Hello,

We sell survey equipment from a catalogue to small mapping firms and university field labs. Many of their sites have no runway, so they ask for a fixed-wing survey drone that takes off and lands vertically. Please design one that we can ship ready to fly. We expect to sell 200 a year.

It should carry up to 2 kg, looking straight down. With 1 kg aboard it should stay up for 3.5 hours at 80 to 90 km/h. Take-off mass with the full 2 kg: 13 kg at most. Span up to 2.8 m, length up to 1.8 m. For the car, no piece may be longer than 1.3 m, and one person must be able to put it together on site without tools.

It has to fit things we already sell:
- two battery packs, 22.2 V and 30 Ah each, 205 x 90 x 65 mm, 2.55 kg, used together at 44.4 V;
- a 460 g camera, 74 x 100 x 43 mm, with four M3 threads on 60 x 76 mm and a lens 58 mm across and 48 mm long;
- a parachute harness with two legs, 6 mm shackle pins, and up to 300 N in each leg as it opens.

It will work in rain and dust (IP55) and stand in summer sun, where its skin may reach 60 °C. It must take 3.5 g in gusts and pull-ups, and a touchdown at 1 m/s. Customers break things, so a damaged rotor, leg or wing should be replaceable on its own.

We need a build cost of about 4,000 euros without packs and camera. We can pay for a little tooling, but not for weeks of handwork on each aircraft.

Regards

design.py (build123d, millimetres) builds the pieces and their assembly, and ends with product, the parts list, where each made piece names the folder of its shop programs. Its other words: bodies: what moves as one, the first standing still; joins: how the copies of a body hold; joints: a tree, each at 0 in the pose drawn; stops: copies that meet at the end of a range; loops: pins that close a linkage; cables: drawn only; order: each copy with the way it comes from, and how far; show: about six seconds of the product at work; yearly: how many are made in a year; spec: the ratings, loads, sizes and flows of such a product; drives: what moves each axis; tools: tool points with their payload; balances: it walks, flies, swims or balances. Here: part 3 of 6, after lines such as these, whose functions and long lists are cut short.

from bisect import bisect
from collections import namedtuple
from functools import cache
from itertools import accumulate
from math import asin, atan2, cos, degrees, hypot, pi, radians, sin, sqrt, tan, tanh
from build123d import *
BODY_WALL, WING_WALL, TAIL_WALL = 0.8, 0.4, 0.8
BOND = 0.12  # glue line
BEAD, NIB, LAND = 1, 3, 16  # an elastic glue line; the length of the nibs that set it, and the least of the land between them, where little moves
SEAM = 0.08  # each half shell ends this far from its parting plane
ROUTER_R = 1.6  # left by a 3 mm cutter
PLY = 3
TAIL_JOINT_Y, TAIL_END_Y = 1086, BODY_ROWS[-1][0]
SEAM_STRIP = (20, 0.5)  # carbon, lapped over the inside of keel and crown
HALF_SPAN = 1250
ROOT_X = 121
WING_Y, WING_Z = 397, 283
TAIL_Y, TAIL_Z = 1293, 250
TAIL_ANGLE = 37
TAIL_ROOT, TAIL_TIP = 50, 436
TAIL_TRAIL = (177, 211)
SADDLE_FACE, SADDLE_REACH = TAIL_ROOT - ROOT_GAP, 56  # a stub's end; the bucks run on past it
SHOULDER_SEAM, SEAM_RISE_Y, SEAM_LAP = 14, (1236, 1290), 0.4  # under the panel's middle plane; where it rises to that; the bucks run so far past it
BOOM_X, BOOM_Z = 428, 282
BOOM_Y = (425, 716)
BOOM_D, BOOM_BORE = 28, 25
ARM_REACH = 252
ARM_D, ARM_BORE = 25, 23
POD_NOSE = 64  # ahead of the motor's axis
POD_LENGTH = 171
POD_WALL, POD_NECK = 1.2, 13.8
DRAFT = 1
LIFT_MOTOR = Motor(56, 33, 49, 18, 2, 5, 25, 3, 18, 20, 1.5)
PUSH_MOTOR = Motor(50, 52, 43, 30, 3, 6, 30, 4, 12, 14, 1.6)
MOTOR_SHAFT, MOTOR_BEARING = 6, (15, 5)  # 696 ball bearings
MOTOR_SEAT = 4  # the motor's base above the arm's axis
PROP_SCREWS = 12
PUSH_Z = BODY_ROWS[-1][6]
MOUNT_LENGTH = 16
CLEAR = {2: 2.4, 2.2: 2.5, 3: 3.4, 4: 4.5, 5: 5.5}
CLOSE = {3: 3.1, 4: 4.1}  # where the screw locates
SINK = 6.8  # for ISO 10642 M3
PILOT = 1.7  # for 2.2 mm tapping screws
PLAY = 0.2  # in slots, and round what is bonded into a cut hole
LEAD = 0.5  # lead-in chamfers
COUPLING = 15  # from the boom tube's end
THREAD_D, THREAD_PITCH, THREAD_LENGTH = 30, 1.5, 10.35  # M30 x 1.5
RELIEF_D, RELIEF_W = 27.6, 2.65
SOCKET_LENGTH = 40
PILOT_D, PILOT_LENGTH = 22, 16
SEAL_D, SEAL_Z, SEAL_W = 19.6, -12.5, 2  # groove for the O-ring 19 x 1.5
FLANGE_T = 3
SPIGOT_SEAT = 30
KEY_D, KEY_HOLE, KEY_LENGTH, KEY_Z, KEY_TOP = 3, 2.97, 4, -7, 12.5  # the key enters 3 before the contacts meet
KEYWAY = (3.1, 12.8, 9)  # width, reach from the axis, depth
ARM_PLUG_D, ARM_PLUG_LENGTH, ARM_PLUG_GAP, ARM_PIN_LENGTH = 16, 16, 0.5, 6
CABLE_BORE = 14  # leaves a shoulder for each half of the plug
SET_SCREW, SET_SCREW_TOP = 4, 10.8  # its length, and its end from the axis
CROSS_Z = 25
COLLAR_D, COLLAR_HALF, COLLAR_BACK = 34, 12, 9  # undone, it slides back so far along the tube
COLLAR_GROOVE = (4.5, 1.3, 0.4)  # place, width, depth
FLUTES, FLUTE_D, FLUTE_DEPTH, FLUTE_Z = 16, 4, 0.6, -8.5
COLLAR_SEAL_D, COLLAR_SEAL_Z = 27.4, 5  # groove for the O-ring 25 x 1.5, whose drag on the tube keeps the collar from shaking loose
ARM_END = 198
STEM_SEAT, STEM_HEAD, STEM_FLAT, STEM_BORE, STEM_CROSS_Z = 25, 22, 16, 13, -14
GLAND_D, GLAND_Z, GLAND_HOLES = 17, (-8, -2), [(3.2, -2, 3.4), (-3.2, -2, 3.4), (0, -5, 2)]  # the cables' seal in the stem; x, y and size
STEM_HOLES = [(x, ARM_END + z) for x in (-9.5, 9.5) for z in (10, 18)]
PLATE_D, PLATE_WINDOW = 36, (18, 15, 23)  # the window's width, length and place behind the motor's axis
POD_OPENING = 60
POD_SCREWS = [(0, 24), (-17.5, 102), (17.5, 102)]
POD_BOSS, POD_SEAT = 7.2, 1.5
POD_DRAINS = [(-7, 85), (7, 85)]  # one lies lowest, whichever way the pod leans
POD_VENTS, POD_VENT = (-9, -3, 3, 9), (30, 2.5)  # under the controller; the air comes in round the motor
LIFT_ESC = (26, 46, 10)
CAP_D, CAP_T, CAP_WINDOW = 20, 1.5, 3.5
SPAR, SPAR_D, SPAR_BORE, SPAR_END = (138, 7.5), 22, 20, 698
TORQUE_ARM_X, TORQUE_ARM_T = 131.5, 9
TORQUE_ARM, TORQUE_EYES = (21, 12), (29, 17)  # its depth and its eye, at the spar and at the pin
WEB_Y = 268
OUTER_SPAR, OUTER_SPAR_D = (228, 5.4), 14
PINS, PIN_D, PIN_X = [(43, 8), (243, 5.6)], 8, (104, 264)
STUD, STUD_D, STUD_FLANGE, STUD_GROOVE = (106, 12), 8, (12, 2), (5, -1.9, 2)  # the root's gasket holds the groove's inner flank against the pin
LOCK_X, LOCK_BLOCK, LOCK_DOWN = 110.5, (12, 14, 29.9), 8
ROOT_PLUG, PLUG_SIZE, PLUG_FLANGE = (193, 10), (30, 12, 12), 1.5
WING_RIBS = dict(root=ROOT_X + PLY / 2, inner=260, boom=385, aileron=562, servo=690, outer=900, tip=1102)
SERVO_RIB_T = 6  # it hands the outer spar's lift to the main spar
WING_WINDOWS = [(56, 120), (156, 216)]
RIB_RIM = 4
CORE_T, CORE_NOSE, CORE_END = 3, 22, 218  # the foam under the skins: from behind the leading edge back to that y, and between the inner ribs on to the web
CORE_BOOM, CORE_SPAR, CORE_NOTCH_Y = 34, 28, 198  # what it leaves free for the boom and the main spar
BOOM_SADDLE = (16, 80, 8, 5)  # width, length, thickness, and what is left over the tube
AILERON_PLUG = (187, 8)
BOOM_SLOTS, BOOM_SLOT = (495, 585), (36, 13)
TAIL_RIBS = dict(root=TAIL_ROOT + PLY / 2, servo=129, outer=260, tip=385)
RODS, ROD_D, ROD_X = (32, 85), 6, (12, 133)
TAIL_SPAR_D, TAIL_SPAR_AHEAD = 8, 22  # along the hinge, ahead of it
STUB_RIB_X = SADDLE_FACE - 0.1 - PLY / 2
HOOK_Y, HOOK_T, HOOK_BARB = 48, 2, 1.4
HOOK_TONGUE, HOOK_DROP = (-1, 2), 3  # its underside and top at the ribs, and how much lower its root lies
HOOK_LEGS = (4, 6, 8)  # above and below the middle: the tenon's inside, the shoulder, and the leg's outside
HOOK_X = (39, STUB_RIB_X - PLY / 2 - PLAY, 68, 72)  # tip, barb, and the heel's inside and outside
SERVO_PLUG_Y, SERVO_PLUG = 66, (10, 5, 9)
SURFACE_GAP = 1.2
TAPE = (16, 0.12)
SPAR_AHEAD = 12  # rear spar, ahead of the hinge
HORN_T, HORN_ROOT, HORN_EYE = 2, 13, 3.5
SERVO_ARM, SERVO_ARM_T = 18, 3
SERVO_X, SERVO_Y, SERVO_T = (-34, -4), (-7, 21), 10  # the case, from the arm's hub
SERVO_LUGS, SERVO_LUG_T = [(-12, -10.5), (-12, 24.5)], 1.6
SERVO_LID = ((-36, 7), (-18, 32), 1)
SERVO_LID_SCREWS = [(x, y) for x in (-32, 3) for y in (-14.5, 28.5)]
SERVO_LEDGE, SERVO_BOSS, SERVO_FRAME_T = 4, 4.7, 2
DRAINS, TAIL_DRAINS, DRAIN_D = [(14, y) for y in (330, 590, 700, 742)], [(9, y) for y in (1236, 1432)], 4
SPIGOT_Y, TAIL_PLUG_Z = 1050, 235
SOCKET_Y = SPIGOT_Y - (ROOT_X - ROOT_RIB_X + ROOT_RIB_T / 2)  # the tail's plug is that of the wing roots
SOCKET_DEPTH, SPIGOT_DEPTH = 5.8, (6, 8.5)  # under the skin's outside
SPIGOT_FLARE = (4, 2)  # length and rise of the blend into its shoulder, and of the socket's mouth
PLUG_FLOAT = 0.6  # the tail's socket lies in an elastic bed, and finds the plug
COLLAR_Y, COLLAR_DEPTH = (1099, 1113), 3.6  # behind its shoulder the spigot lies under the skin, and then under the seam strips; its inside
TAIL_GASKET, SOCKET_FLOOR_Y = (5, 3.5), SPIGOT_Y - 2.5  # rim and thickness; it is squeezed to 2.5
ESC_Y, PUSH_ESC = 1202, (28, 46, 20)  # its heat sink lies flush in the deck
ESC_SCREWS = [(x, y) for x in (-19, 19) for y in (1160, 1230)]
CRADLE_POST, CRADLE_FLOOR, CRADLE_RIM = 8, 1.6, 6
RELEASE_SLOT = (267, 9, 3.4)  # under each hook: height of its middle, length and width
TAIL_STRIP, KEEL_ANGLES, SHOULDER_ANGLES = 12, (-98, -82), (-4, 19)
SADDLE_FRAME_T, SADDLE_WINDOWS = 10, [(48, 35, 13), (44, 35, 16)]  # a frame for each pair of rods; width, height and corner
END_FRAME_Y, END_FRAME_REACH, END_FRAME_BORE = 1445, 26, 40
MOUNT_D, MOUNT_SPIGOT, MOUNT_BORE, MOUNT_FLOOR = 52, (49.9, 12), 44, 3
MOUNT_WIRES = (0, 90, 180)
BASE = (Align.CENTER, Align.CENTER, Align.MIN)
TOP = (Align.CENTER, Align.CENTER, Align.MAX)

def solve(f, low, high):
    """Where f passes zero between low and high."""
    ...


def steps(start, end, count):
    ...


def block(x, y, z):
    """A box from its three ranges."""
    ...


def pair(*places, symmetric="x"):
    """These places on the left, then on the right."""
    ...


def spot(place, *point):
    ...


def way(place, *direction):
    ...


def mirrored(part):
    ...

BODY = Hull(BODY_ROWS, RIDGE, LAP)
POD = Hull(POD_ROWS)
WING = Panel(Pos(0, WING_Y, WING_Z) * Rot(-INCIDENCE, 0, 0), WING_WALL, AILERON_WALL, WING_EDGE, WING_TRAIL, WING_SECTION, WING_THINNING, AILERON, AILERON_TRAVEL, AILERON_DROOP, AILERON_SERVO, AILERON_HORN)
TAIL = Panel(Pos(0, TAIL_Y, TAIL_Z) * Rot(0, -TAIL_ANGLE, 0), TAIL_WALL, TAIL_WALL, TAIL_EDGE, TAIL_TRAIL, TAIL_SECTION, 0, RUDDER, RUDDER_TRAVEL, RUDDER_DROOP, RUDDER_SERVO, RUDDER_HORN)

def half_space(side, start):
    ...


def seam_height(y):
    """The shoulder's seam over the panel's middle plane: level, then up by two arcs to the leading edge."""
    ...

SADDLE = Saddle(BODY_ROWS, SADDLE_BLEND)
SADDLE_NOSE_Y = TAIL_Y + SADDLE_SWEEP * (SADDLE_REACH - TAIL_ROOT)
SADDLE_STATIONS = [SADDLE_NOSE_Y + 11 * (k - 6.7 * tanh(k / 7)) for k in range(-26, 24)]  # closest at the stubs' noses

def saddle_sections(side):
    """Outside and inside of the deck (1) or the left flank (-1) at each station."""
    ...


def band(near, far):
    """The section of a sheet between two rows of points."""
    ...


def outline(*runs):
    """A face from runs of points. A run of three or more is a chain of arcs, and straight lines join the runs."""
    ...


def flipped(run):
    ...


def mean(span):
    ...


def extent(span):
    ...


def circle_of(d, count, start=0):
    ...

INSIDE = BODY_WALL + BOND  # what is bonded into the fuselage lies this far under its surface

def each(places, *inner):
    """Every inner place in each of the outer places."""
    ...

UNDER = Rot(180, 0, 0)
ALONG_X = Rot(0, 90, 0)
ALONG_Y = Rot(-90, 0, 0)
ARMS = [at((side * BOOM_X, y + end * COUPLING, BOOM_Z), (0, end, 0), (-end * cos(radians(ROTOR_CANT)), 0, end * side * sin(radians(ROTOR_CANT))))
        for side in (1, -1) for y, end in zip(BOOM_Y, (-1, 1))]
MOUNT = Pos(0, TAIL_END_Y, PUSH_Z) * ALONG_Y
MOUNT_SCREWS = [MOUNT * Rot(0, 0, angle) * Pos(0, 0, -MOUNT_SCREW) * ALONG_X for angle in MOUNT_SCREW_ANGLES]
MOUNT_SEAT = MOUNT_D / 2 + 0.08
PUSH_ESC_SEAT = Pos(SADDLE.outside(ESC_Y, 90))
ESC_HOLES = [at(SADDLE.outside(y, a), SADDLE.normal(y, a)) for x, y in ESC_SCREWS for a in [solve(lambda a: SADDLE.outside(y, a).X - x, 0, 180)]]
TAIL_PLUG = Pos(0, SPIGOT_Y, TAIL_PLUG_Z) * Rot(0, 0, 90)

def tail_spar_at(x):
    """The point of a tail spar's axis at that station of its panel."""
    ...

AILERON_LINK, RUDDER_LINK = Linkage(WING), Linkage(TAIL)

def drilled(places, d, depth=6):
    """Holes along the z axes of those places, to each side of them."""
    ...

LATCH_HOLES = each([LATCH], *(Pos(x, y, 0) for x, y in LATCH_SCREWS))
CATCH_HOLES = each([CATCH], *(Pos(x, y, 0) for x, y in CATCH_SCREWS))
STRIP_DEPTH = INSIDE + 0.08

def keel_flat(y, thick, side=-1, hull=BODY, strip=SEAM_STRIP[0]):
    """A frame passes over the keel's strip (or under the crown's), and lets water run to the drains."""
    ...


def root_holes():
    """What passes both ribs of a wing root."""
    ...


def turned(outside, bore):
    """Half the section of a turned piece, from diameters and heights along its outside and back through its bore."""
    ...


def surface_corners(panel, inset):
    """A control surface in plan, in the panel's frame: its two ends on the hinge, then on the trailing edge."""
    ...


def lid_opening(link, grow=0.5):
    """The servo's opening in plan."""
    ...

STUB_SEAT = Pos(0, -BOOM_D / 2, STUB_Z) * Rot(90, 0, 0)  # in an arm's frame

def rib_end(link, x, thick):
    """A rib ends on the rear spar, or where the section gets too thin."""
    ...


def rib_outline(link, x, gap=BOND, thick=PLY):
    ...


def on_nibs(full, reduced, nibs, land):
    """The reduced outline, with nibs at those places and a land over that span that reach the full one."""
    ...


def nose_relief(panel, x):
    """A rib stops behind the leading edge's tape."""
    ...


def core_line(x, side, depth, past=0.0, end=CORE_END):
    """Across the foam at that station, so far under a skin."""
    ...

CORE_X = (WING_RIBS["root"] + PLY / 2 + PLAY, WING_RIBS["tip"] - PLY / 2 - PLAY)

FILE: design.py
OUTER_SPAR_X = (WING_RIBS["boom"] - 4, WING_RIBS["tip"] + 6)

@cache
def wing_cores(side):
    """The foam that keeps a skin from buckling: one sheet above; below, a front, a rear and an outer one"""
    wires = []
    for x in steps(*CORE_X, 12):
        near, far = ([Vector(x, y, z) for y, z in core_line(x, side, depth, end=WEB_Y - PLY / 2 - PLAY)] for depth in (BOND, BOND + CORE_T))
        wires.append(band(near, far))
    servo = lid_opening(AILERON_LINK, SERVO_LEDGE + 2)
    with BuildPart() as core:
        add(Solid.make_loft(wires))
        with BuildSketch():
            with Locations((WING_RIBS["inner"], CORE_END)):
                Rectangle(PLY + 2 * BEAD, WEB_Y, align=(Align.CENTER, Align.MIN))
            with Locations((OUTER_SPAR_X[0] - BEAD, CORE_END)):
                Rectangle(HALF_SPAN, WEB_Y, align=(Align.MIN, Align.MIN))
            with Locations((BOOM_X, CORE_NOTCH_Y if side > 0 else 0)):
                Rectangle(CORE_BOOM, CORE_END + 10, align=(Align.CENTER, Align.MIN))
            if side < 0:
                add(servo)
                with Locations((0, SPAR[0])):
                    Rectangle(SPAR_END + 1, CORE_SPAR, align=(Align.MIN, Align.CENTER))
        extrude(amount=60, both=True, mode=Mode.SUBTRACT)
    return sorted(core.solids(), key=lambda sheet: (sheet.center().X > BOOM_X, sheet.center().Y))


def rib_window(x, start, end):
    """A window for lightness and for the cables."""
    start = max(start, WING.le(x) + 24)
    if end - start > 20:
        low, high = (side * (min(abs(WING.inside(x, y, side)) for y in (start + 8, end - 8)) - CORE_T) for side in (-1, 1))
        with Locations(((start + end) / 2, (low + high) / 2)):
            SlotOverall(end - start, min(round(high - low - 2 * RIB_RIM), end - start - 2), mode=Mode.SUBTRACT)


def servo_plug_hole(y, z):
    with Locations((y, z)):
        Rectangle(SERVO_PLUG[0] + PLAY, SERVO_PLUG[1] + PLAY, mode=Mode.SUBTRACT)


def wing_rib(name):
    """It rings the spars and slides on them, and stands off the skins on nibs"""
    x, thick = WING_RIBS[name], SERVO_RIB_T if name == "servo" else PLY
    end = WEB_Y - PLY / 2 - BOND if name in ("inner", "boom") else rib_end(AILERON_LINK, x, thick)
    full, reduced = (rib_outline(AILERON_LINK, x, gap, thick) & Rectangle(2 * end, 100) for gap in (BOND, BEAD))
    section = on_nibs(full, reduced, (WING.le(x) + CORE_NOSE - 2 * NIB, end - 2 * NIB), (CORE_END, CORE_END + max(LAND, 0.4 * (end - CORE_END))))
    strap = full & Pos(SPAR[0], SPAR[1] - SPAR_D / 2) * Rectangle(CORE_SPAR - 2, SPAR_D)  # under the main spar, down to the skin
    with BuildPart() as rib:
        with BuildSketch(Plane.YZ):
            add(section)
            if CORE_X[0] < x < CORE_X[1]:
                nose_relief(WING, x)
                for side in (1, -1):
                    seat = core_line(x, side, CORE_T + 2 * BOND, past=0.5)
                    add(outline(seat, [(seat[k][0], side * 50) for k in (-1, 0)]), mode=Mode.SUBTRACT)
            if x < SPAR_END:
                add(strap)
                with Locations(SPAR):
                    Circle((SPAR_D + PLAY) / 2, mode=Mode.SUBTRACT)
            if name == "root":
                root_holes()
            else:
                for window in WING_WINDOWS[:1] if name == "servo" else WING_WINDOWS:
                    rib_window(x, *window)
                if name == "servo":
                    servo_plug_hole(*AILERON_PLUG)
                with Locations(*(PINS if x < PIN_X[1] else [OUTER_SPAR])):
                    Circle(((PIN_D if x < PIN_X[1] else OUTER_SPAR_D) + PLAY) / 2, mode=Mode.SUBTRACT)
        extrude(amount=thick / 2, both=True)
    return rib.part


def make_wing_root_rib():
    return wing_rib("root")


def make_wing_inner_rib():
    return wing_rib("inner")


def make_wing_boom_rib():
    return wing_rib("boom")


def make_wing_aileron_rib():
    return wing_rib("aileron")


def make_wing_servo_rib():
    return wing_rib("servo")


def make_wing_outer_rib():
    return wing_rib("outer")


def make_wing_tip_rib():
    return wing_rib("tip")


def rod_holes():
    """For a tail panel's two rods and its servo's plug."""
    with Locations(*[(y, 0) for y in RODS]):
        Circle((ROD_D + PLAY) / 2, mode=Mode.SUBTRACT)
    servo_plug_hole(SERVO_PLUG_Y, 0)


def tail_rib(name):
    x = TAIL_RIBS[name]
    with BuildPart() as rib:
        with BuildSketch(Plane.YZ):
            add(rib_outline(RUDDER_LINK, x))
            with Locations((tail_spar_at(x).Y, 0)):
                SlotOverall(TAIL_SPAR_D + 0.7, TAIL_SPAR_D + PLAY, mode=Mode.SUBTRACT)  # the spar is swept
            if x < ROD_X[1]:
                rod_holes()
            if name not in ("root", "tip"):
                nose_relief(TAIL, x)
            if name == "root":
                with Locations((HOOK_Y, 0)):
                    Rectangle(HOOK_T + PLAY, 2 * HOOK_LEGS[1] + PLAY, mode=Mode.SUBTRACT)
        extrude(amount=PLY / 2, both=True)
    return rib.part


def make_tail_root_rib():
    return tail_rib("root")


def make_tail_servo_rib():
    return tail_rib("servo")


def make_tail_outer_rib():
    return tail_rib("outer")


def make_tail_tip_rib():
    return tail_rib("tip")


def rear_spar_place(link):
    return link.line * Pos(0, -SPAR_AHEAD - PLY / 2, 0)


def spar_section(panel, place, first, last):
    """A strip that closes the skins between two stations, along that place's x; it stands off them on nibs."""
    start, span = place.position, way(place, 1, 0, 0)
    stations = steps(*((x - start.X) / span.X for x in (first, last)), 4)
    nib, land = (min(size, (last - first) / 6) for size in (40, 3 * LAND))

    def strip(gap):
        low, high = ([(s, side * (min(abs(panel.inside(p.X, p.Y, side)) for p in (spot(place, s, v, 0) for v in (-PLY / 2, PLY / 2))) - gap)) for s in stations] for side in (-1, 1))
        return Face(Wire.make_polygon([*low, *high[::-1]]))
    return on_nibs(strip(BOND), strip(BEAD), (stations[0] + nib, stations[-1] - nib), (stations[2] - land, stations[2] + land))


def rear_spar(link, first, last):
    """Ahead of the hinge"""
    section = spar_section(link.panel, rear_spar_place(link), first + 0.3, last - 0.3)
    with BuildPart() as spar:
        with BuildSketch(Plane.XZ):
            add(section)
        extrude(amount=PLY / 2, both=True)
    return spar.part


WEB = Pos(0, WEB_Y, 0)


def wing_web(first, last):
    """Closes the wing's torsion box between a rib and the boom, to which its end is coped"""
    section = spar_section(WING, WEB, first, last)
    boom = spot(WING.place.inverse(), BOOM_X, WING_Y + WEB_Y, BOOM_Z)
    with BuildPart() as web:
        with BuildSketch(Plane.XZ):
            add(section)
            with Locations((boom.X, boom.Z)):
                Circle(BOOM_D / 2 + BOND, mode=Mode.SUBTRACT)
        extrude(amount=PLY / 2, both=True)
    return web.part


def make_wing_inner_web():
    return wing_web(WING_RIBS["root"] + PLY / 2 + BOND, BOOM_X - BOOM_D / 2 + BEAD)


def make_wing_middle_web():
    return wing_web(BOOM_X + BOOM_D / 2 - BEAD, WING_RIBS["aileron"] - PLY / 2 - BOND)


def make_torque_arm():
    """Bonded on the main spar; it slides on the front incidence pin as the skins grow"""
    ends = (SPAR, PINS[0])
    with BuildPart() as arm:
        with BuildSketch(Plane.YZ):
            upper, lower = ([(y, z + side * depth / 2) for (y, z), depth in zip(ends, TORQUE_ARM)] for side in (1, -1))
            Polygon(*upper, *lower[::-1], align=None)
            for end, eye, bore in zip(ends, TORQUE_EYES, (SPAR_D + PLAY, PIN_D + PLAY / 2)):
                with Locations(end):
                    Circle(eye / 2)
                    Circle(bore / 2, mode=Mode.SUBTRACT)
        extrude(amount=TORQUE_ARM_T / 2, both=True)
    return arm.part


def make_wing_rear_spar():
    return rear_spar(AILERON_LINK, WING_RIBS["aileron"] + PLY / 2, WING_RIBS["tip"] - PLY / 2)


def make_tail_rear_spar():
    return rear_spar(RUDDER_LINK, TAIL_RIBS["root"] + PLY / 2, TAIL_RIBS["tip"] - PLY / 2)


BOOM = Pos(0, mean(BOOM_Y), BOOM_Z)
BOOM_HOLES = [(p.Y, p.Z, d + PLAY) for axis, d in ((SPAR, SPAR_D), (OUTER_SPAR, OUTER_SPAR_D)) for p in [spot(BOOM.inverse() * WING.place, 0, *axis)]]


def boom_openings():
    """Holes for both spars and slots for the cables, seen from the side."""
    with BuildSketch(mode=Mode.PRIVATE) as side:
        for y, z, d in BOOM_HOLES:
            with Locations((y, z)):
                Circle(d / 2)
        with Locations(*[(y - mean(BOOM_Y), 0) for y in BOOM_SLOTS]):
            SlotOverall(*BOOM_SLOT)
    return side.sketch


STUB_HOLES = each([(Pos(BOOM_X, 0, 0) * BOOM).inverse()], *each(ARMS[:2], STUB_SEAT))


def make_left_boom_tube():
    """Bonded on both spars"""
    with BuildPart() as tube:
        with BuildSketch(Plane.XZ):
            Circle(BOOM_D / 2)
            Circle(BOOM_BORE / 2, mode=Mode.SUBTRACT)
        extrude(amount=extent(BOOM_Y) / 2, both=True)
        with BuildSketch(Plane.YZ):
            add(boom_openings())
        extrude(amount=BOOM_D, both=True, mode=Mode.SUBTRACT)
        drilled(STUB_HOLES, CLOSE[3], 3)
    return tube.part


def make_right_boom_tube():
    return mirrored(make_left_boom_tube())


SADDLE_TOP = BOOM_D / 2 + BOND + BOOM_SADDLE[3]


def make_boom_saddle():
    """About the tube's axis. Bonded on top, it caps the main spar and closes its hole"""
    with BuildPart() as saddle_:
        with Locations((0, 0, SADDLE_TOP)):
            Box(*BOOM_SADDLE[:3], align=TOP)
        drilled([ALONG_Y], BOOM_D + 2 * BOND, BOOM_SADDLE[1])
        drilled([Pos(0, 0, BOOM_HOLES[0][1]) * ALONG_X], BOOM_HOLES[0][2], BOOM_SADDLE[0])
    return saddle_.part


def make_joiner_stop():
    """Bonded into each main spar, it keeps the joiner centred"""
    with BuildPart() as stop:
        Cylinder((SPAR_BORE - PLAY) / 2, PLY, align=BASE)
    return stop.part


STUD_LENGTH = ROOT_X + PLY - LOCK_X
STUD_PROFILE = [(STUD_D - 4, -7), (STUD_D, -3.5), (STUD_D, STUD_GROOVE[1]), STUD_GROOVE[:2], STUD_GROOVE[::2], (STUD_D, STUD_GROOVE[2]),
                (STUD_D, STUD_LENGTH), (STUD_FLANGE[0], STUD_LENGTH), (STUD_FLANGE[0], STUD_LENGTH + STUD_FLANGE[1])]


def make_lock_stud():
    """Its cone lifts the lock's pin, which drops into the groove"""
    section = turned(STUD_PROFILE, [(0, STUD_PROFILE[-1][1]), (0, STUD_PROFILE[0][1])])
    with BuildPart() as stud:
        revolve(section, axis=Axis.Z)
    return stud.part


def make_tail_hook():
    """Its two legs are bonded into the root rib and bear on it. Its tongue, whose root lies below the barb so that a pull doesn't lift it,
    snaps behind the stub's rib, where the tip of a key presses it free from below"""
    (under, over), (tenon, shoulder, top), (tip, barb, bend, heel) = HOOK_TONGUE, HOOK_LEGS, HOOK_X
    rib = TAIL_ROOT + PLY
    with BuildPart() as hook:
        with BuildSketch(Plane.XZ) as side:
            Polygon((TAIL_ROOT, tenon), (rib + PLY, tenon), (rib + PLY, shoulder), (bend, shoulder), (bend, 0), (heel, 0), (heel, top), (rib, top), (rib, shoulder), (TAIL_ROOT, shoulder), align=None)
            mirror(about=Plane.XZ)
            Polygon((tip, over), (tip, mean(HOOK_TONGUE)), (barb - 1, under - HOOK_BARB), (barb, under - HOOK_BARB), (barb, under), (TAIL_ROOT, under),
                    (bend, under - HOOK_DROP), (bend, over - HOOK_DROP), (TAIL_ROOT, over), align=None)
            fillet([v for v in side.vertices() if v.X > bend - 1], 0.8)
        extrude(amount=HOOK_T / 2, both=True)
    return hook.part


# ---- Control surfaces, in the frame of their hinge ----

def surface_planes(link):
    """The faces of a surface's shell, with their normals outward: nose, underside and both ends."""
    panel, into = link.panel, link.panel.hinge.inverse()
    corners = surface_corners(panel, SURFACE_GAP)
    middle = (corners[0] + corners[1]) / 2
    deepest = spot(into, middle.X, middle.Y, panel.inside(middle.X, middle.Y, -1) - panel.wall)
    outer, inner = (Vector(p.X, p.Y, -TAPE[1]) for p in (spot(into, *corner) for corner in corners[2:]))
    planes = [Plane((0, 1, -TAPE[1]), z_dir=(0, -cos(radians(link.lean)), -sin(radians(link.lean)))), Plane(inner, z_dir=(outer - inner).cross(deepest - inner))]
    return planes + [Plane(spot(into, *corner), z_dir=way(into, end, 0, -tan(radians(4)))) for corner, end in zip(corners, (-1, 1))]


def surface_body(link, inset, top):
    with BuildPart() as body:
        add(block((-30, link.panel.hinge_length + 30), (-20, 120), (-40, top)))
        for plane in surface_planes(link):
            split(bisect_by=plane.offset(-inset), keep=Keep.BOTTOM)
        fillet([e for e in body.edges() if e.center().Z < top - 0.1], 2 - inset)
    return body.part


def surface_room(link):
    return surface_body(link, link.panel.flap_wall, 3)


def underside(link, y):
    """How deep the surface's underside lies at its horn."""
    plane = surface_planes(link)[1]
    return plane.origin.Z - ((link.panel.servo[0] - plane.origin.X) * plane.z_dir.X + (y - plane.origin.Y) * plane.z_dir.Y) / plane.z_dir.Z


def horn_root(link):
    """The horn starts behind the shell's rounded nose."""
    start = round(solve(lambda y: y - 1 + underside(link, y) * tan(radians(link.lean)), 0, 40)) + 4
    return start, start + HORN_ROOT


def horn_slot(link):
    """Its middle, length and width."""
    return (link.panel.servo[0] + (SERVO_ARM_T - HORN_T) / 2, mean(horn_root(link))), HORN_ROOT + 2.5, HORN_T + PLAY


@cache
def surface_shell(link):
    outer, room = surface_body(link, 0, 2.5), surface_room(link)
    middle, length, width = horn_slot(link)
    with BuildPart() as shell:
        add(outer)
        add(room, mode=Mode.SUBTRACT)
        split(bisect_by=Plane.XY.offset(-TAPE[1]), keep=Keep.BOTTOM)
        with BuildSketch():
            with Locations(middle):
                SlotOverall(length, width, rotation=90)
        extrude(amount=-40, mode=Mode.SUBTRACT)
    return shell.part


def make_left_aileron_shell():
    return surface_shell(AILERON_LINK)


def make_right_aileron_shell():
    return mirrored(surface_shell(AILERON_LINK))


def make_left_ruddervator_shell():
    return surface_shell(RUDDER_LINK)


def make_right_ruddervator_shell():
    return mirrored(surface_shell(RUDDER_LINK))


def surface_top(panel):
    corners = [spot(panel.hinge.inverse(), *p) for p in surface_corners(panel, SURFACE_GAP)]
    with BuildPart() as top:
        with BuildSketch():
            Polygon(*[(p.X, max(p.Y, 0.6)) for p in corners], align=None)
        extrude(amount=panel.flap_wall / 2, both=True)
    return top.part


def make_aileron_top():
    return surface_top(WING)


def make_ruddervator_top():
    return surface_top(TAIL)


def make_hinge_tape(panel, droop):
    half, thick = TAPE[0] / 2, TAPE[1]
    aft, down = (Vector(*v).rotate(Axis.Z, -droop) for v in ((half, 0), (0, -thick)))
    with BuildPart() as tape:
        with BuildSketch(Plane.YZ):
            Polygon((-half, 0), (-half, -thick), (-thick * tan(radians(droop / 2)), -thick), aft + down, aft, (0, 0), align=None)
        extrude(amount=panel.hinge_length / 2 - 4, both=True)
    return tape.part


def horn(link):
    start, end = horn_root(link)
    eye = link.eye(link.tilt)
    with BuildPart() as lever:
        with BuildSketch(Plane.YZ):
            foot = [(y, underside(link, y) - 0.3) for y in (start, end)]
            Polygon((start, 0), foot[0], *[(eye.Y + HORN_EYE * cos(radians(a)), eye.Z + HORN_EYE * sin(radians(a))) for a in (150, -40)], foot[1], (end, 0), align=None)
            with Locations((eye.Y, eye.Z)):
                Circle(HORN_EYE)
                Circle(2 / 2, mode=Mode.SUBTRACT)  # M2
        extrude(amount=HORN_T / 2, both=True)
    return lever.part


def make_aileron_horn():
    return horn(AILERON_LINK)


def make_ruddervator_horn():
    return horn(RUDDER_LINK)


def make_servo_frame():
    """Bonded inside the lower skin"""
    xs, ys, _ = SERVO_LID
    with BuildPart() as frame:
        with BuildSketch():
            with Locations((mean(xs), mean(ys))):
                RectangleRounded(extent(xs) + 2 * SERVO_LEDGE, extent(ys) + 2 * SERVO_LEDGE, 5)
            with Locations(((SERVO_X[0] + 4) / 2 - 0.5, mean(SERVO_Y) - 1)):
                RectangleRounded(5 - SERVO_X[0], extent(SERVO_Y) + 4, 1, mode=Mode.SUBTRACT)
            with Locations((SERVO_LUGS[0][0], mean(SERVO_Y))):
                RectangleRounded(8, extent(SERVO_Y) + 14, 1, mode=Mode.SUBTRACT)
            with Locations(*SERVO_LID_SCREWS):
                Circle(2 / 2, mode=Mode.SUBTRACT)  # M2
        extrude(amount=SERVO_FRAME_T / 2, both=True)
    return frame.part


def make_left_servo_lid():
    xs, ys, thick = SERVO_LID
    with BuildPart() as lid:
        with BuildSketch():
            with Locations((mean(xs), mean(ys))):
                RectangleRounded(extent(xs), extent(ys), 3)
            RectangleRounded(SERVO_ARM_T + 1.4, 23, 1.5, mode=Mode.SUBTRACT)
            with Locations(*SERVO_LID_SCREWS):
                Circle(CLEAR[2] / 2, mode=Mode.SUBTRACT)
        extrude(amount=-thick)
        with Locations(*SERVO_LUGS):
            Cylinder(2.8, SERVO_BOSS, align=BASE)
            Cylinder(PILOT / 2, 2 * SERVO_T, mode=Mode.SUBTRACT)
    return lid.part


def make_right_servo_lid():
    return mirrored(make_left_servo_lid())


# ---- Lift arms ----

SOCKET_SEAT, TUBE_SEAT, PLUG_BORE = BOOM_BORE - PLAY, ARM_BORE - PLAY, ARM_PLUG_D + PLAY
SOCKET_OUTSIDE = [(SOCKET_SEAT - 2 * LEAD, -SOCKET_LENGTH), (SOCKET_SEAT, LEAD - SOCKET_LENGTH), (SOCKET_SEAT, -COUPLING), (THREAD_D, -COUPLING), (THREAD_D, -THREAD_LENGTH - RELIEF_W),
                  (RELIEF_D, -THREAD_LENGTH - RELIEF_W), (RELIEF_D, -THREAD_LENGTH), (THREAD_D, -THREAD_LENGTH), (THREAD_D, -1), (THREAD_D - 2, 0)]
BOOM_PLUG_BACK, ARM_PLUG_BACK = -PILOT_LENGTH - ARM_PLUG_LENGTH, ARM_PLUG_GAP - PILOT_LENGTH + ARM_PLUG_LENGTH
SOCKET_BORE = [(PILOT_D + 2 * LEAD, 0), (PILOT_D, -1), (PILOT_D, -PILOT_LENGTH - 1), (PLUG_BORE, -PILOT_LENGTH - 1), (PLUG_BORE, BOOM_PLUG_BACK), (CABLE_BORE, BOOM_PLUG_BACK),
               (CABLE_BORE, BOOM_PLUG_BACK - 2), (SOCKET_SEAT - 4, BOOM_PLUG_BACK - 2), (SOCKET_SEAT - 4, -SOCKET_LENGTH)]
PILOT_FIT = PILOT_D - 0.06
SPIGOT_END = FLANGE_T + SPIGOT_SEAT
SPIGOT_OUTSIDE = [(PILOT_FIT - 1.2, -PILOT_LENGTH), (PILOT_FIT, 1.2 - PILOT_LENGTH), (PILOT_FIT, SEAL_Z), (SEAL_D, SEAL_Z), (SEAL_D, SEAL_Z + SEAL_W), (PILOT_FIT, SEAL_Z + SEAL_W), (PILOT_FIT, 0),
                  (RELIEF_D, 0), (RELIEF_D, FLANGE_T), (TUBE_SEAT, FLANGE_T), (TUBE_SEAT, SPIGOT_END - LEAD), (TUBE_SEAT - 2 * LEAD, SPIGOT_END)]
SPIGOT_BORE = [(PLUG_BORE, SPIGOT_END), (PLUG_BORE, FLANGE_T), (CABLE_BORE, FLANGE_T), (CABLE_BORE, ARM_PLUG_BACK), (PLUG_BORE, ARM_PLUG_BACK), (PLUG_BORE, LEAD - PILOT_LENGTH), (PLUG_BORE + 2 * LEAD, -PILOT_LENGTH)]
COLLAR_OUTSIDE = [(COLLAR_D - 2 * LEAD, -COLLAR_HALF), (COLLAR_D, LEAD - COLLAR_HALF), (COLLAR_D, 6), (ARM_D + 4, COLLAR_HALF)]
COLLAR_LIP = ARM_D + 0.3
COLLAR_RELIEF = (THREAD_D + 0.4, 3)
COLLAR_BORE = [(COLLAR_LIP, COLLAR_HALF), (COLLAR_LIP, COLLAR_SEAL_Z + SEAL_W), (COLLAR_SEAL_D, COLLAR_SEAL_Z + SEAL_W), (COLLAR_SEAL_D, COLLAR_SEAL_Z), (COLLAR_LIP, COLLAR_SEAL_Z),
               (COLLAR_LIP, FLANGE_T), (COLLAR_RELIEF[0], FLANGE_T), (COLLAR_RELIEF[0], FLANGE_T - COLLAR_RELIEF[1]), (THREAD_D, FLANGE_T - COLLAR_RELIEF[1]), (THREAD_D, -COLLAR_HALF)]
STEM_OUTSIDE = [(TUBE_SEAT - 2 * LEAD, -STEM_SEAT), (TUBE_SEAT, LEAD - STEM_SEAT), (TUBE_SEAT, 0), (ARM_D, 0), (ARM_D, STEM_HEAD)]
STEM_INSIDE = [(STEM_BORE, STEM_HEAD), (STEM_BORE, GLAND_Z[1]), (GLAND_D, GLAND_Z[1]), (GLAND_D, LEAD - STEM_SEAT), (GLAND_D + 2 * LEAD, -STEM_SEAT)]
CROSS_SCREWS, STEM_SCREWS = ([Pos(0, 0, z) * Rot(0, side * 90, 0) * Pos(0, 0, ARM_D / 2) for side in (-1, 1)] for z in (CROSS_Z, STEM_CROSS_Z))
SET_SCREW_SEAT = Pos(0, -SET_SCREW_TOP, KEY_Z) * Rot(90, 0, 0)
PLATE_SCREWS = [(x, ARM_REACH - z) for x, z in STEM_HOLES]  # about the motor's axis


def keyway():
    width, reach, _ = KEYWAY
    with BuildSketch(mode=Mode.PRIVATE) as plan:
        with Locations((0, reach - 3)):
            RectangleRounded(width, 6, 0.8)
    return plan.sketch


def make_arm_socket():
    section, slot = turned(SOCKET_OUTSIDE, SOCKET_BORE), keyway()
    with BuildPart() as socket:
        revolve(section, axis=Axis.Z)
        extrude(slot, amount=-KEYWAY[2], mode=Mode.SUBTRACT)
        drilled([STUB_SEAT], 3, 8)  # M3
    return socket.part


def make_arm_spigot():
    section = turned(SPIGOT_OUTSIDE, SPIGOT_BORE)
    with BuildPart() as spigot:
        revolve(section, axis=Axis.Z)
        drilled([Pos(0, PILOT_D / 2, KEY_Z) * ALONG_Y], KEY_HOLE)
        drilled([*CROSS_SCREWS, SET_SCREW_SEAT], 3)  # M3
    return spigot.part


FLUTE_POINTS = circle_of(COLLAR_D + FLUTE_D - 2 * FLUTE_DEPTH, FLUTES)


def make_arm_collar():
    section = turned(COLLAR_OUTSIDE, COLLAR_BORE)
    z, width, depth = COLLAR_GROOVE
    with BuildPart() as collar:
        revolve(section, axis=Axis.Z)
        with BuildSketch(Plane.XZ):
            with Locations((COLLAR_D / 2, z)):
                Rectangle(2 * depth, width)
        revolve(axis=Axis.Z, mode=Mode.SUBTRACT)
        with Locations(*[(x, y, FLUTE_Z) for x, y in FLUTE_POINTS]):
            Cylinder(FLUTE_D / 2, 2 * COLLAR_HALF, align=BASE, mode=Mode.SUBTRACT)
    return collar.part


def make_motor_stem():
    """Carries the motor's plate on a flat; two cross screws clock it in the tube and back up the glue"""
    section = turned(STEM_OUTSIDE, STEM_INSIDE)
    with BuildPart() as stem:
        revolve(section, axis=Axis.Z)
        add(block((-ARM_D, ARM_D), (0, ARM_D), (STEM_HEAD - STEM_FLAT, STEM_HEAD)), mode=Mode.SUBTRACT)
        drilled([Pos(x, 0, z - ARM_END) * ALONG_Y for x, z in STEM_HOLES], 3, ARM_D)  # M3
        drilled(STEM_SCREWS, 3)  # M3
    return stem.part


def make_motor_plate():
    """Its top is the motor's seat"""
    (_, nose), _, (ear, bar) = ((x, y - POD_NOSE) for x, y in POD_SCREWS)
    tail = ARM_REACH - ARM_END - STEM_HEAD + STEM_FLAT - PLAY
    with BuildPart() as plate:
        with BuildSketch() as plan:
            Circle(PLATE_D / 2)
            with Locations((0, nose / 2)):
                SlotCenterToCenter(-nose, POD_BOSS + 2, rotation=90)
            with Locations((0, tail / 2)):
                Rectangle(PLATE_D, tail)
            chamfer(plan.vertices().group_by(Axis.Y)[-1], 4)
            with Locations((0, bar)):
                SlotCenterToCenter(2 * ear, POD_BOSS)
            Circle(5, mode=Mode.SUBTRACT)
            with Locations((0, PLATE_WINDOW[2])):
                RectangleRounded(*PLATE_WINDOW[:2], 5, mode=Mode.SUBTRACT)
            with Locations(*PLATE_SCREWS):
                Circle(CLEAR[3] / 2, mode=Mode.SUBTRACT)
            with Locations(*[(x, y - POD_NOSE) for x, y in POD_SCREWS]):
                Circle(CLEAR[2.2] / 2, mode=Mode.SUBTRACT)
        extrude(amount=-MOTOR_SEAT)
        with Locations(*[Pos(x, y, -MOTOR_SEAT) * UNDER for x, y in circle_of(LIFT_MOTOR.circle, 4, 45)]):
            CounterSinkHole(CLEAR[3] / 2, SINK / 2, counter_sink_angle=90)
    return plate.part


@cache
def pod_room():
    return POD.whole(2 * POD_WALL, POD_LENGTH + 1, 22, POD_WALL)


def pod_pins(d, start, side, draft=DRAFT):
    """Drafted cones at the pod's screws, which widen away from the parting."""
    with BuildPart(mode=Mode.PRIVATE) as pins:
        with BuildSketch(Plane.XY.offset(start)):
            with Locations(*POD_SCREWS):
                Circle(d / 2)
        extrude(amount=side * 18, taper=-draft)
    return pins.part


def pod_half(side, boss, start):
    """The upper (1) or lower (-1) shell with its bosses"""
    bosses = pod_pins(boss, start, side) & POD.whole(10, 120, 10, POD_WALL / 2)
    with BuildPart() as shell:
        add(POD.whole(0.4, POD_LENGTH + 0.5, 22))
        add(pod_room(), mode=Mode.SUBTRACT)
        add(half_space(side, 0), mode=Mode.INTERSECT)
        split(bisect_by=Plane((0, POD_LENGTH, 0), z_dir=(0, 1, side * tan(radians(DRAFT)))), keep=Keep.BOTTOM)
        add(bosses)
    return shell.part


def make_pod_top():
    shell, pilots = pod_half(1, 4.4, MOTOR_SEAT), pod_pins(PILOT, MOTOR_SEAT, 1, 0) & pod_room()
    with BuildPart() as top:
        add(shell)
        with BuildSketch(Plane.XY.offset(MOTOR_SEAT)):
            with Locations((0, POD_NOSE)):
                Circle(POD_OPENING / 2)
        extrude(amount=12, taper=-DRAFT, mode=Mode.SUBTRACT)
        add(pilots, mode=Mode.SUBTRACT)
    return top.part


def pod_wells():
    """For the screws' heads."""
    return pod_pins(4.8, -POD_SEAT, -1)


def make_pod_bottom():
    shell, wells = pod_half(-1, POD_BOSS, 0), pod_wells()
    with BuildPart() as bottom:
        add(shell)
        add(wells, mode=Mode.SUBTRACT)
        fillet(bottom.edges().filter_by_position(Axis.Z, -POD_SEAT - 0.01, -POD_SEAT + 0.01), 0.25)
        drilled([Pos(x, y, 0) for x, y in POD_SCREWS], CLEAR[2.2])
        drilled([Pos(x, y, 0) for x, y in POD_DRAINS], DRAIN_D, 20)
        with BuildSketch(Plane.XY.offset(-LIFT_ESC[2])):
            with Locations(*[(x, POD_NOSE) for x in POD_VENTS]):
                SlotOverall(*POD_VENT, rotation=90)
        extrude(amount=-LIFT_ESC[2], taper=-DRAFT, mode=Mode.SUBTRACT)
    return bottom.part


def make_propeller_cap():
    with BuildPart() as cap:
        with BuildSketch():
            Circle(CAP_D / 2)
            with Locations(*circle_of(PROP_SCREWS, 2)):
                Circle(3.2 / 2, mode=Mode.SUBTRACT)
            with Locations((0, 0), *circle_of(PROP_SCREWS, 2, 60), *circle_of(PROP_SCREWS, 2, 120)):
                Circle(CAP_WINDOW / 2, mode=Mode.SUBTRACT)
        extrude(amount=CAP_T)
    return cap.part


# ---- Tail boom ----

def joint_ring(y, depth):
    """The section at the tail joint, carried along to that station."""
    return SADDLE.ring(TAIL_JOINT_Y, depth).moved(Pos(0, y - TAIL_JOINT_Y, 0))


def joint_prism(start, end, depth):
    return Solid.extrude(Face(joint_ring(start, depth)), (0, end - start, 0))


def spigot_flare(depth):
    length, rise = SPIGOT_FLARE
    return Solid.make_loft([joint_ring(TAIL_JOINT_Y - 2 * length, depth + rise), joint_ring(TAIL_JOINT_Y + length / 4, depth - rise * 5 / 4)], ruled=True)


def plug_window(length=20):
    with Locations(TAIL_PLUG):
        Box(length, PLUG_SIZE[0] + 2 * PLUG_FLOAT, PLUG_SIZE[1] + 2 * PLUG_FLOAT, mode=Mode.SUBTRACT)


def make_tail_socket():
    """Bonded into the fuselage's end; the latches draw the boom's shoulder onto its rim"""
    with BuildPart() as socket:
        add(BODY.whole(SOCKET_Y, TAIL_JOINT_Y, 3, INSIDE + 0.05))
        add(joint_prism(SOCKET_FLOOR_Y, TAIL_JOINT_Y + 1, SOCKET_DEPTH), mode=Mode.SUBTRACT)
        add(spigot_flare(SOCKET_DEPTH), mode=Mode.SUBTRACT)
        plug_window()
        drilled(pair(*LATCH_HOLES), PILOT, 8)
    return socket.part


def make_tail_gasket():
    """Round the tail's plug"""
    rim, thick = TAIL_GASKET
    with BuildPart() as gasket:
        with BuildSketch(Plane.XZ):
            RectangleRounded(PLUG_SIZE[0] + 2 * rim, PLUG_SIZE[1] + 2 * rim, rim)
            RectangleRounded(*PLUG_SIZE[:2], 1, mode=Mode.SUBTRACT)
        extrude(amount=thick / 2, both=True)
    return gasket.part


def make_tail_spigot():
    """Bonded into the boom's front end; it takes the catches' screws"""
    step, end = COLLAR_Y
    room = [joint_ring(SPIGOT_Y - 1, SPIGOT_DEPTH[1]), joint_ring(TAIL_JOINT_Y + 5, SPIGOT_DEPTH[1]), *(SADDLE.ring(y, COLLAR_DEPTH) for y in (step + 3, end + 1))]
    collar = [SADDLE.ring(y, depth) for span, depth in (((TAIL_JOINT_Y, step - 2), INSIDE), ((step, end), STRIP_DEPTH + SEAM_STRIP[1] + BOND)) for y in span]
    with BuildPart() as spigot:
        add(Solid.make_loft(collar, ruled=True))
        add(joint_prism(SPIGOT_Y, TAIL_JOINT_Y + 2, SPIGOT_DEPTH[0]))
        add(spigot_flare(SPIGOT_DEPTH[0]))
        add(Solid.make_loft(room, ruled=True), mode=Mode.SUBTRACT)
        drilled(pair(*CATCH_HOLES), PILOT, 12)
    return spigot.part

def frame_side(y, angles, depth=INSIDE, thick=0.0):
    """The edge of a plate that stands square in the tail boom, so far under the skin at its nearer face."""
    def edge(angle):
        normal = SADDLE.normal(y, angle)
        flat = Vector(normal.X, 0, normal.Z)
        p = SADDLE.outside(y, angle) - flat * ((depth + abs(normal.Y) * thick / 2) / flat.length ** 2)
        return p.X * (abs(angle) < 89.9), p.Z
    return [edge(a) for a in angles]


def make_tail_plug_plate():
    """Closes the spigot"""
    side = frame_side(TAIL_JOINT_Y, SADDLE.spread(TAIL_JOINT_Y, -90, 90, steps(0, 1, 20)), SPIGOT_DEPTH[1] + BOND)
    with BuildPart() as plate:
        with BuildSketch(Plane.XZ):
            add(outline(side, flipped(side)))
            with Locations((0, TAIL_PLUG.position.Z)):
                Rectangle(PLUG_SIZE[0] + PLAY, PLUG_SIZE[1] + PLAY, mode=Mode.SUBTRACT)
        extrude(amount=PLY / 2, both=True)
    return plate.part


SADDLE_SPAN = (SADDLE_STATIONS[0] - 8, SADDLE_STATIONS[-1] + 8)
SEAM_FLOOR = 18  # along the panel's span, the seam's cut goes down to here


def seam_scrap(side):
    """What is cut off the deck (1) or a flank (-1) along the left seam, in the left panel's frame."""
    start, end = SADDLE_SPAN[0] - TAIL_Y, SADDLE_NOSE_Y + 4 - TAIL_Y
    rise = [(y - TAIL_Y, seam_height(y) + side * SEAM) for y in steps(*SEAM_RISE_Y, 4)]
    return Plane.YZ.offset(SEAM_FLOOR) * outline([(start, -side * 40), (start, rise[0][1])], rise, [(end, rise[-1][1]), (end, -side * 40)])


def trailing_edge(span):
    """A point of the saddle's trailing edge, which curves from the boom's end back to the panel's."""
    return spot(TAIL.place, span, TAIL_END_Y - TAIL_Y + (TAIL_Y + TAIL_TRAIL[0] - TAIL_END_Y) * (span / TAIL_ROOT) ** 2, 0)


def end_scrap(side):
    """What is cut off behind the deck (1), seen from above, or behind a flank (-1), seen from the side."""
    if side > 0:
        tip = trailing_edge(SADDLE_REACH + 4)
        return outline([(-tip.X, tip.Y), (0, TAIL_END_Y), (tip.X, tip.Y)], [(tip.X, SADDLE_SPAN[1]), (-tip.X, SADDLE_SPAN[1])])
    root, middle, tip = (trailing_edge(span) for span in steps(12, SADDLE_REACH + 4, 2))
    keel = PUSH_Z - MOUNT_D / 2 - 8
    return Plane.YZ * outline([(TAIL_END_Y, keel)], [(TAIL_END_Y, root.Z), (middle.Y, middle.Z), (tip.Y, tip.Z)], [(SADDLE_SPAN[1], tip.Z), (SADDLE_SPAN[1], keel)])


def saddle_shell(side):
    """The deck (1) or the left flank (-1), trimmed at both ends, along its seams and at its stubs' faces."""
    seam, end = seam_scrap(side), end_scrap(side)
    with BuildPart(mode=Mode.PRIVATE) as scrap:
        extrude(seam, amount=SADDLE_REACH, dir=(1, 0, 0))
        add(block((SADDLE_FACE, 2 * SADDLE_REACH), (-10, SADDLE_SPAN[1] - TAIL_Y), (-20, 20)))
    with BuildPart() as shell:
        add(Solid.make_loft([band(*section) for section in saddle_sections(side)]))
        for cut in [scrap.part.moved(TAIL.place)] + [mirrored(scrap.part.moved(TAIL.place))] * (side > 0):
            add(cut, mode=Mode.SUBTRACT)
        extrude(end, amount=400, both=True, mode=Mode.SUBTRACT)
        add(block((-60, 60), (SADDLE_SPAN[0], TAIL_JOINT_Y + SEAM), (200, 300)), mode=Mode.SUBTRACT)
    return shell.part


def controller_window():
    with BuildSketch(mode=Mode.PRIVATE) as window:
        with Locations((0, ESC_Y)):
            RectangleRounded(PUSH_ESC[0] + 2 * PLAY, PUSH_ESC[1] + 2 * PLAY, ROUTER_R + PLAY)
    return window.sketch


def make_tail_deck():
    shell, window = saddle_shell(1), controller_window()
    with BuildPart() as deck:
        add(shell)
        extrude(window, amount=400, mode=Mode.SUBTRACT)
        drilled(ESC_HOLES, CLEAR[2.2], 3)
    return deck.part


def release_slot():
    """Seen from the side."""
    z, length, width = RELEASE_SLOT
    with BuildSketch(Plane.YZ, mode=Mode.PRIVATE) as slot:
        with Locations((TAIL_Y + HOOK_Y, z)):
            SlotOverall(length, width, rotation=90)
    return slot.sketch


# The left flank's holes, with their sizes: for the catch, for the pusher's mount, and the drains
FLANK_HOLES = [(CATCH_HOLES, CLEAR[2.2]), (each(MOUNT_SCREWS[::3], Pos(0, 0, MOUNT_SEAT)), CLEAR[3]), ([Pos(x, y, SADDLE.above(x, y, side=-1)) * UNDER for x, y in TAIL_DRAINS], DRAIN_D)]


@cache
def make_left_tail_flank():
    shell, slot = saddle_shell(-1), release_slot()
    with BuildPart() as flank:
        add(shell)
        extrude(slot, amount=SADDLE_REACH, dir=(1, 0, 0), mode=Mode.SUBTRACT)
        for places, d in FLANK_HOLES:
            drilled(places, d, 3)
    return flank.part


def make_right_tail_flank():
    return mirrored(make_left_tail_flank())


SADDLE_FRAMES_Y = [TAIL_Y + y for y in RODS]
TAIL_STRIPS = {"Tail keel strip": (KEEL_ANGLES, END_FRAME_Y - PLY / 2 - PLAY), "Left shoulder strip": (SHOULDER_ANGLES, SADDLE_FRAMES_Y[0] - SADDLE_FRAME_T / 2 - PLAY),
               "Right shoulder strip": ([180 - a for a in SHOULDER_ANGLES], SADDLE_FRAMES_Y[0] - SADDLE_FRAME_T / 2 - PLAY)}


def make_tail_strip(name):
    angles, end = TAIL_STRIPS[name]
    wires = [band(*([SADDLE.point(y, a, depth) for a in steps(*angles, 8)] for depth in (STRIP_DEPTH, STRIP_DEPTH + SEAM_STRIP[1]))) for y in steps(COLLAR_Y[0] + PLAY, end, 20)]
    with BuildPart() as strip:
        add(Solid.make_loft(wires))
    return strip.part


def saddle_outline(y, thick, reach, depth=INSIDE):
    """The tail boom's inside at a frame, so far along its stubs."""
    deck, flank = (frame_side(y, SADDLE.spread(y, 90 * side, SADDLE.rim(y, side, reach + 1), steps(0, 1, count)), depth, thick) for side, count in ((1, 8), (-1, 24)))
    with BuildSketch(mode=Mode.PRIVATE) as section:
        add(outline(flank, deck[::-1], flipped(deck[::-1]), flipped(flank)))
        with Locations(*[Location((0, TAIL_Z), angle) for angle in (TAIL_ANGLE, 180 - TAIL_ANGLE)]), Locations((reach, 0)):
            Rectangle(5, 2 * ROD_X[0], align=(Align.MIN, Align.CENTER), mode=Mode.SUBTRACT)
    return section.sketch


ROD_SEATS = pair(Pos(0, 0, TAIL_Z) * Rot(0, -TAIL_ANGLE, 0) * Pos(STUB_RIB_X - PLY / 2 - BOND, 0, 0) * ALONG_X)  # in a saddle frame
ROD_SEAT_DEPTH = STUB_RIB_X - ROD_X[0]


def saddle_frame(k):
    """Takes a rod of each panel"""
    y = SADDLE_FRAMES_Y[k]
    section = saddle_outline(y, SADDLE_FRAME_T, STUB_RIB_X - PLY / 2 - BOND)
    with BuildPart() as frame:
        with BuildSketch(Plane.XZ):
            add(section)
            with Locations((0, PUSH_Z)):
                RectangleRounded(*SADDLE_WINDOWS[k], mode=Mode.SUBTRACT)
            keel_flat(y, SADDLE_FRAME_T, hull=SADDLE, strip=TAIL_STRIP)
        extrude(amount=SADDLE_FRAME_T / 2, both=True)
        drilled(ROD_SEATS, ROD_D + PLAY, ROD_SEAT_DEPTH)
    return frame.part


def make_front_saddle_frame():
    return saddle_frame(0)


def make_rear_saddle_frame():
    return saddle_frame(1)


def make_end_frame():
    """Keeps the boom's end round for the pusher's mount"""
    section = saddle_outline(END_FRAME_Y, PLY, END_FRAME_REACH, STRIP_DEPTH)
    with BuildPart() as frame:
        with BuildSketch(Plane.XZ):
            add(section)
            with Locations((0, PUSH_Z)):
                Circle(END_FRAME_BORE / 2, mode=Mode.SUBTRACT)
        extrude(amount=PLY / 2, both=True)
    return frame.part


def make_stub_rib():
    """Closes a stub, holds the servo's socket and catches the hook"""
    x, window = TAIL_RIBS["root"], (HOOK_TONGUE[0] - PLAY / 2, HOOK_TONGUE[1] + HOOK_BARB + 3 * PLAY)
    with BuildPart() as rib:
        with BuildSketch(Plane.YZ):
            add(rib_outline(RUDDER_LINK, x, INSIDE - TAIL_WALL))
            nose_relief(TAIL, x)
            rod_holes()
            with Locations((HOOK_Y, mean(window))):
                Rectangle(HOOK_T + 3 * PLAY, extent(window), mode=Mode.SUBTRACT)
        extrude(amount=PLY / 2, both=True)
    return rib.part


def make_controller_cradle():
    """Hangs under the deck on four posts; the controller drops onto it through the window"""
    floor = PUSH_ESC_SEAT.position.Z - PUSH_ESC[2] - BOND
    span = (ESC_SCREWS[0][1], ESC_SCREWS[-1][1])
    size = (2 * ESC_SCREWS[-1][0] + CRADLE_POST + 1, extent(span) + CRADLE_POST + 1)
    room = Solid.make_loft([SADDLE.ring(y, INSIDE) for y in steps(span[0] - CRADLE_POST, span[1] + CRADLE_POST, 4)])
    with BuildPart() as cradle:
        with BuildSketch(Plane.XY.offset(floor)):
            with Locations((0, mean(span))):
                RectangleRounded(*size, CRADLE_POST / 2)
                with GridLocations(0, (size[1] - CRADLE_RIM) / 2, 1, 2):
                    RectangleRounded(PUSH_ESC[0] - CRADLE_RIM, (size[1] - 3 * CRADLE_RIM) / 2, CRADLE_POST / 2, mode=Mode.SUBTRACT)
        extrude(amount=-CRADLE_FLOOR)
        with Locations(*[(x, y, floor) for x, y in ESC_SCREWS]):
            Cylinder(CRADLE_POST / 2, PUSH_ESC[2] + 2, align=BASE)
        add(room, mode=Mode.INTERSECT)
        drilled(ESC_HOLES, PILOT, 8)
    return cradle.part


MOUNT_OUTSIDE = [(MOUNT_SPIGOT[0] - 2 * LEAD, -MOUNT_SPIGOT[1]), (MOUNT_SPIGOT[0], LEAD - MOUNT_SPIGOT[1]), (MOUNT_SPIGOT[0], 0), (MOUNT_D, 0), (MOUNT_D, 3), (PUSH_MOTOR.d - 4, MOUNT_LENGTH)]
MOUNT_CENTRE = 18
MOUNT_INSIDE = [(MOUNT_CENTRE, MOUNT_LENGTH), (MOUNT_CENTRE, MOUNT_LENGTH - MOUNT_FLOOR), (MOUNT_BORE - 2, MOUNT_LENGTH - MOUNT_FLOOR), (MOUNT_BORE, MOUNT_LENGTH / 2), (MOUNT_BORE, -MOUNT_SPIGOT[1])]
MOUNT_WIRE_HOLES = [Vector(PUSH_MOTOR.circle / 2, 0).rotate(Axis.Z, a) for a in MOUNT_WIRES]


def make_pusher_mount():
    section = turned(MOUNT_OUTSIDE, MOUNT_INSIDE)
    with BuildPart() as mount:
        revolve(section, axis=Axis.Z)
        drilled([Pos(x, y, MOUNT_LENGTH) for x, y in circle_of(PUSH_MOTOR.circle, 4, 45)] + [Pos(p.X, p.Y, MOUNT_LENGTH) for p in MOUNT_WIRE_HOLES], CLEAR[4], MOUNT_FLOOR)
        drilled(each([MOUNT.inverse()], *each(MOUNT_SCREWS, Pos(0, 0, MOUNT_SPIGOT[0] / 2))), 3)  # M3
    return mount.part


# ---- Bought units ----

def stack_of(m):
    """From and to which height a motor's iron reaches."""
    low = m.base + m.turns + 0.4
    return low, low + m.stack


def bearing_seats(m):
    return 1, m.height - 8 - MOTOR_BEARING[1]


def make_motor_stator(m):
    """Base, bearing tube and toothed iron"""
    low, high = stack_of(m)
    outer, wide = MOTOR_BEARING
    first, second = bearing_seats(m)
    section = turned([(m.d - 2, 0), (m.d - 2, m.base - 1), (m.circle + 8, m.base), (outer + 4, m.base), (outer + 4, second + wide)],
                     [(outer, second + wide), (outer, second), (outer - 3, second), (outer - 3, first + wide), (outer, first + wide), (outer, 0)])
    with BuildPart() as stator:
        revolve(section, axis=Axis.Z)
        with BuildSketch(Plane.XY.offset(low)):
            Circle(m.stator / 4 + 1)
            Circle(outer / 2 + 1, mode=Mode.SUBTRACT)
            with PolarLocations(m.stator * 3 / 8, m.teeth):
                Rectangle(m.stator / 4, 2.4)
        extrude(amount=high - low)
        drilled([Pos(x, y, 0) for x, y in circle_of(m.circle, 4, 45)], m.screw, m.base)
    return stator.part


def make_motor_windings(m):
    low, high = stack_of(m)
    inner, outer = m.stator / 4 + 1.2, m.stator / 2 - 1.2
    with BuildPart() as windings:
        with BuildSketch(Plane.XZ):
            with Locations(((inner + outer) / 2, (low + high) / 2)):
                RectangleRounded(outer - inner, m.stack + 2 * m.turns, m.turns - 0.2)
        revolve(axis=Axis.Z)
        with Locations((0, 0, low)), PolarLocations(m.stator * 3 / 8, m.teeth):
            Box(m.stator / 4, 2.4, high - low, align=BASE, mode=Mode.SUBTRACT)
    return windings.part
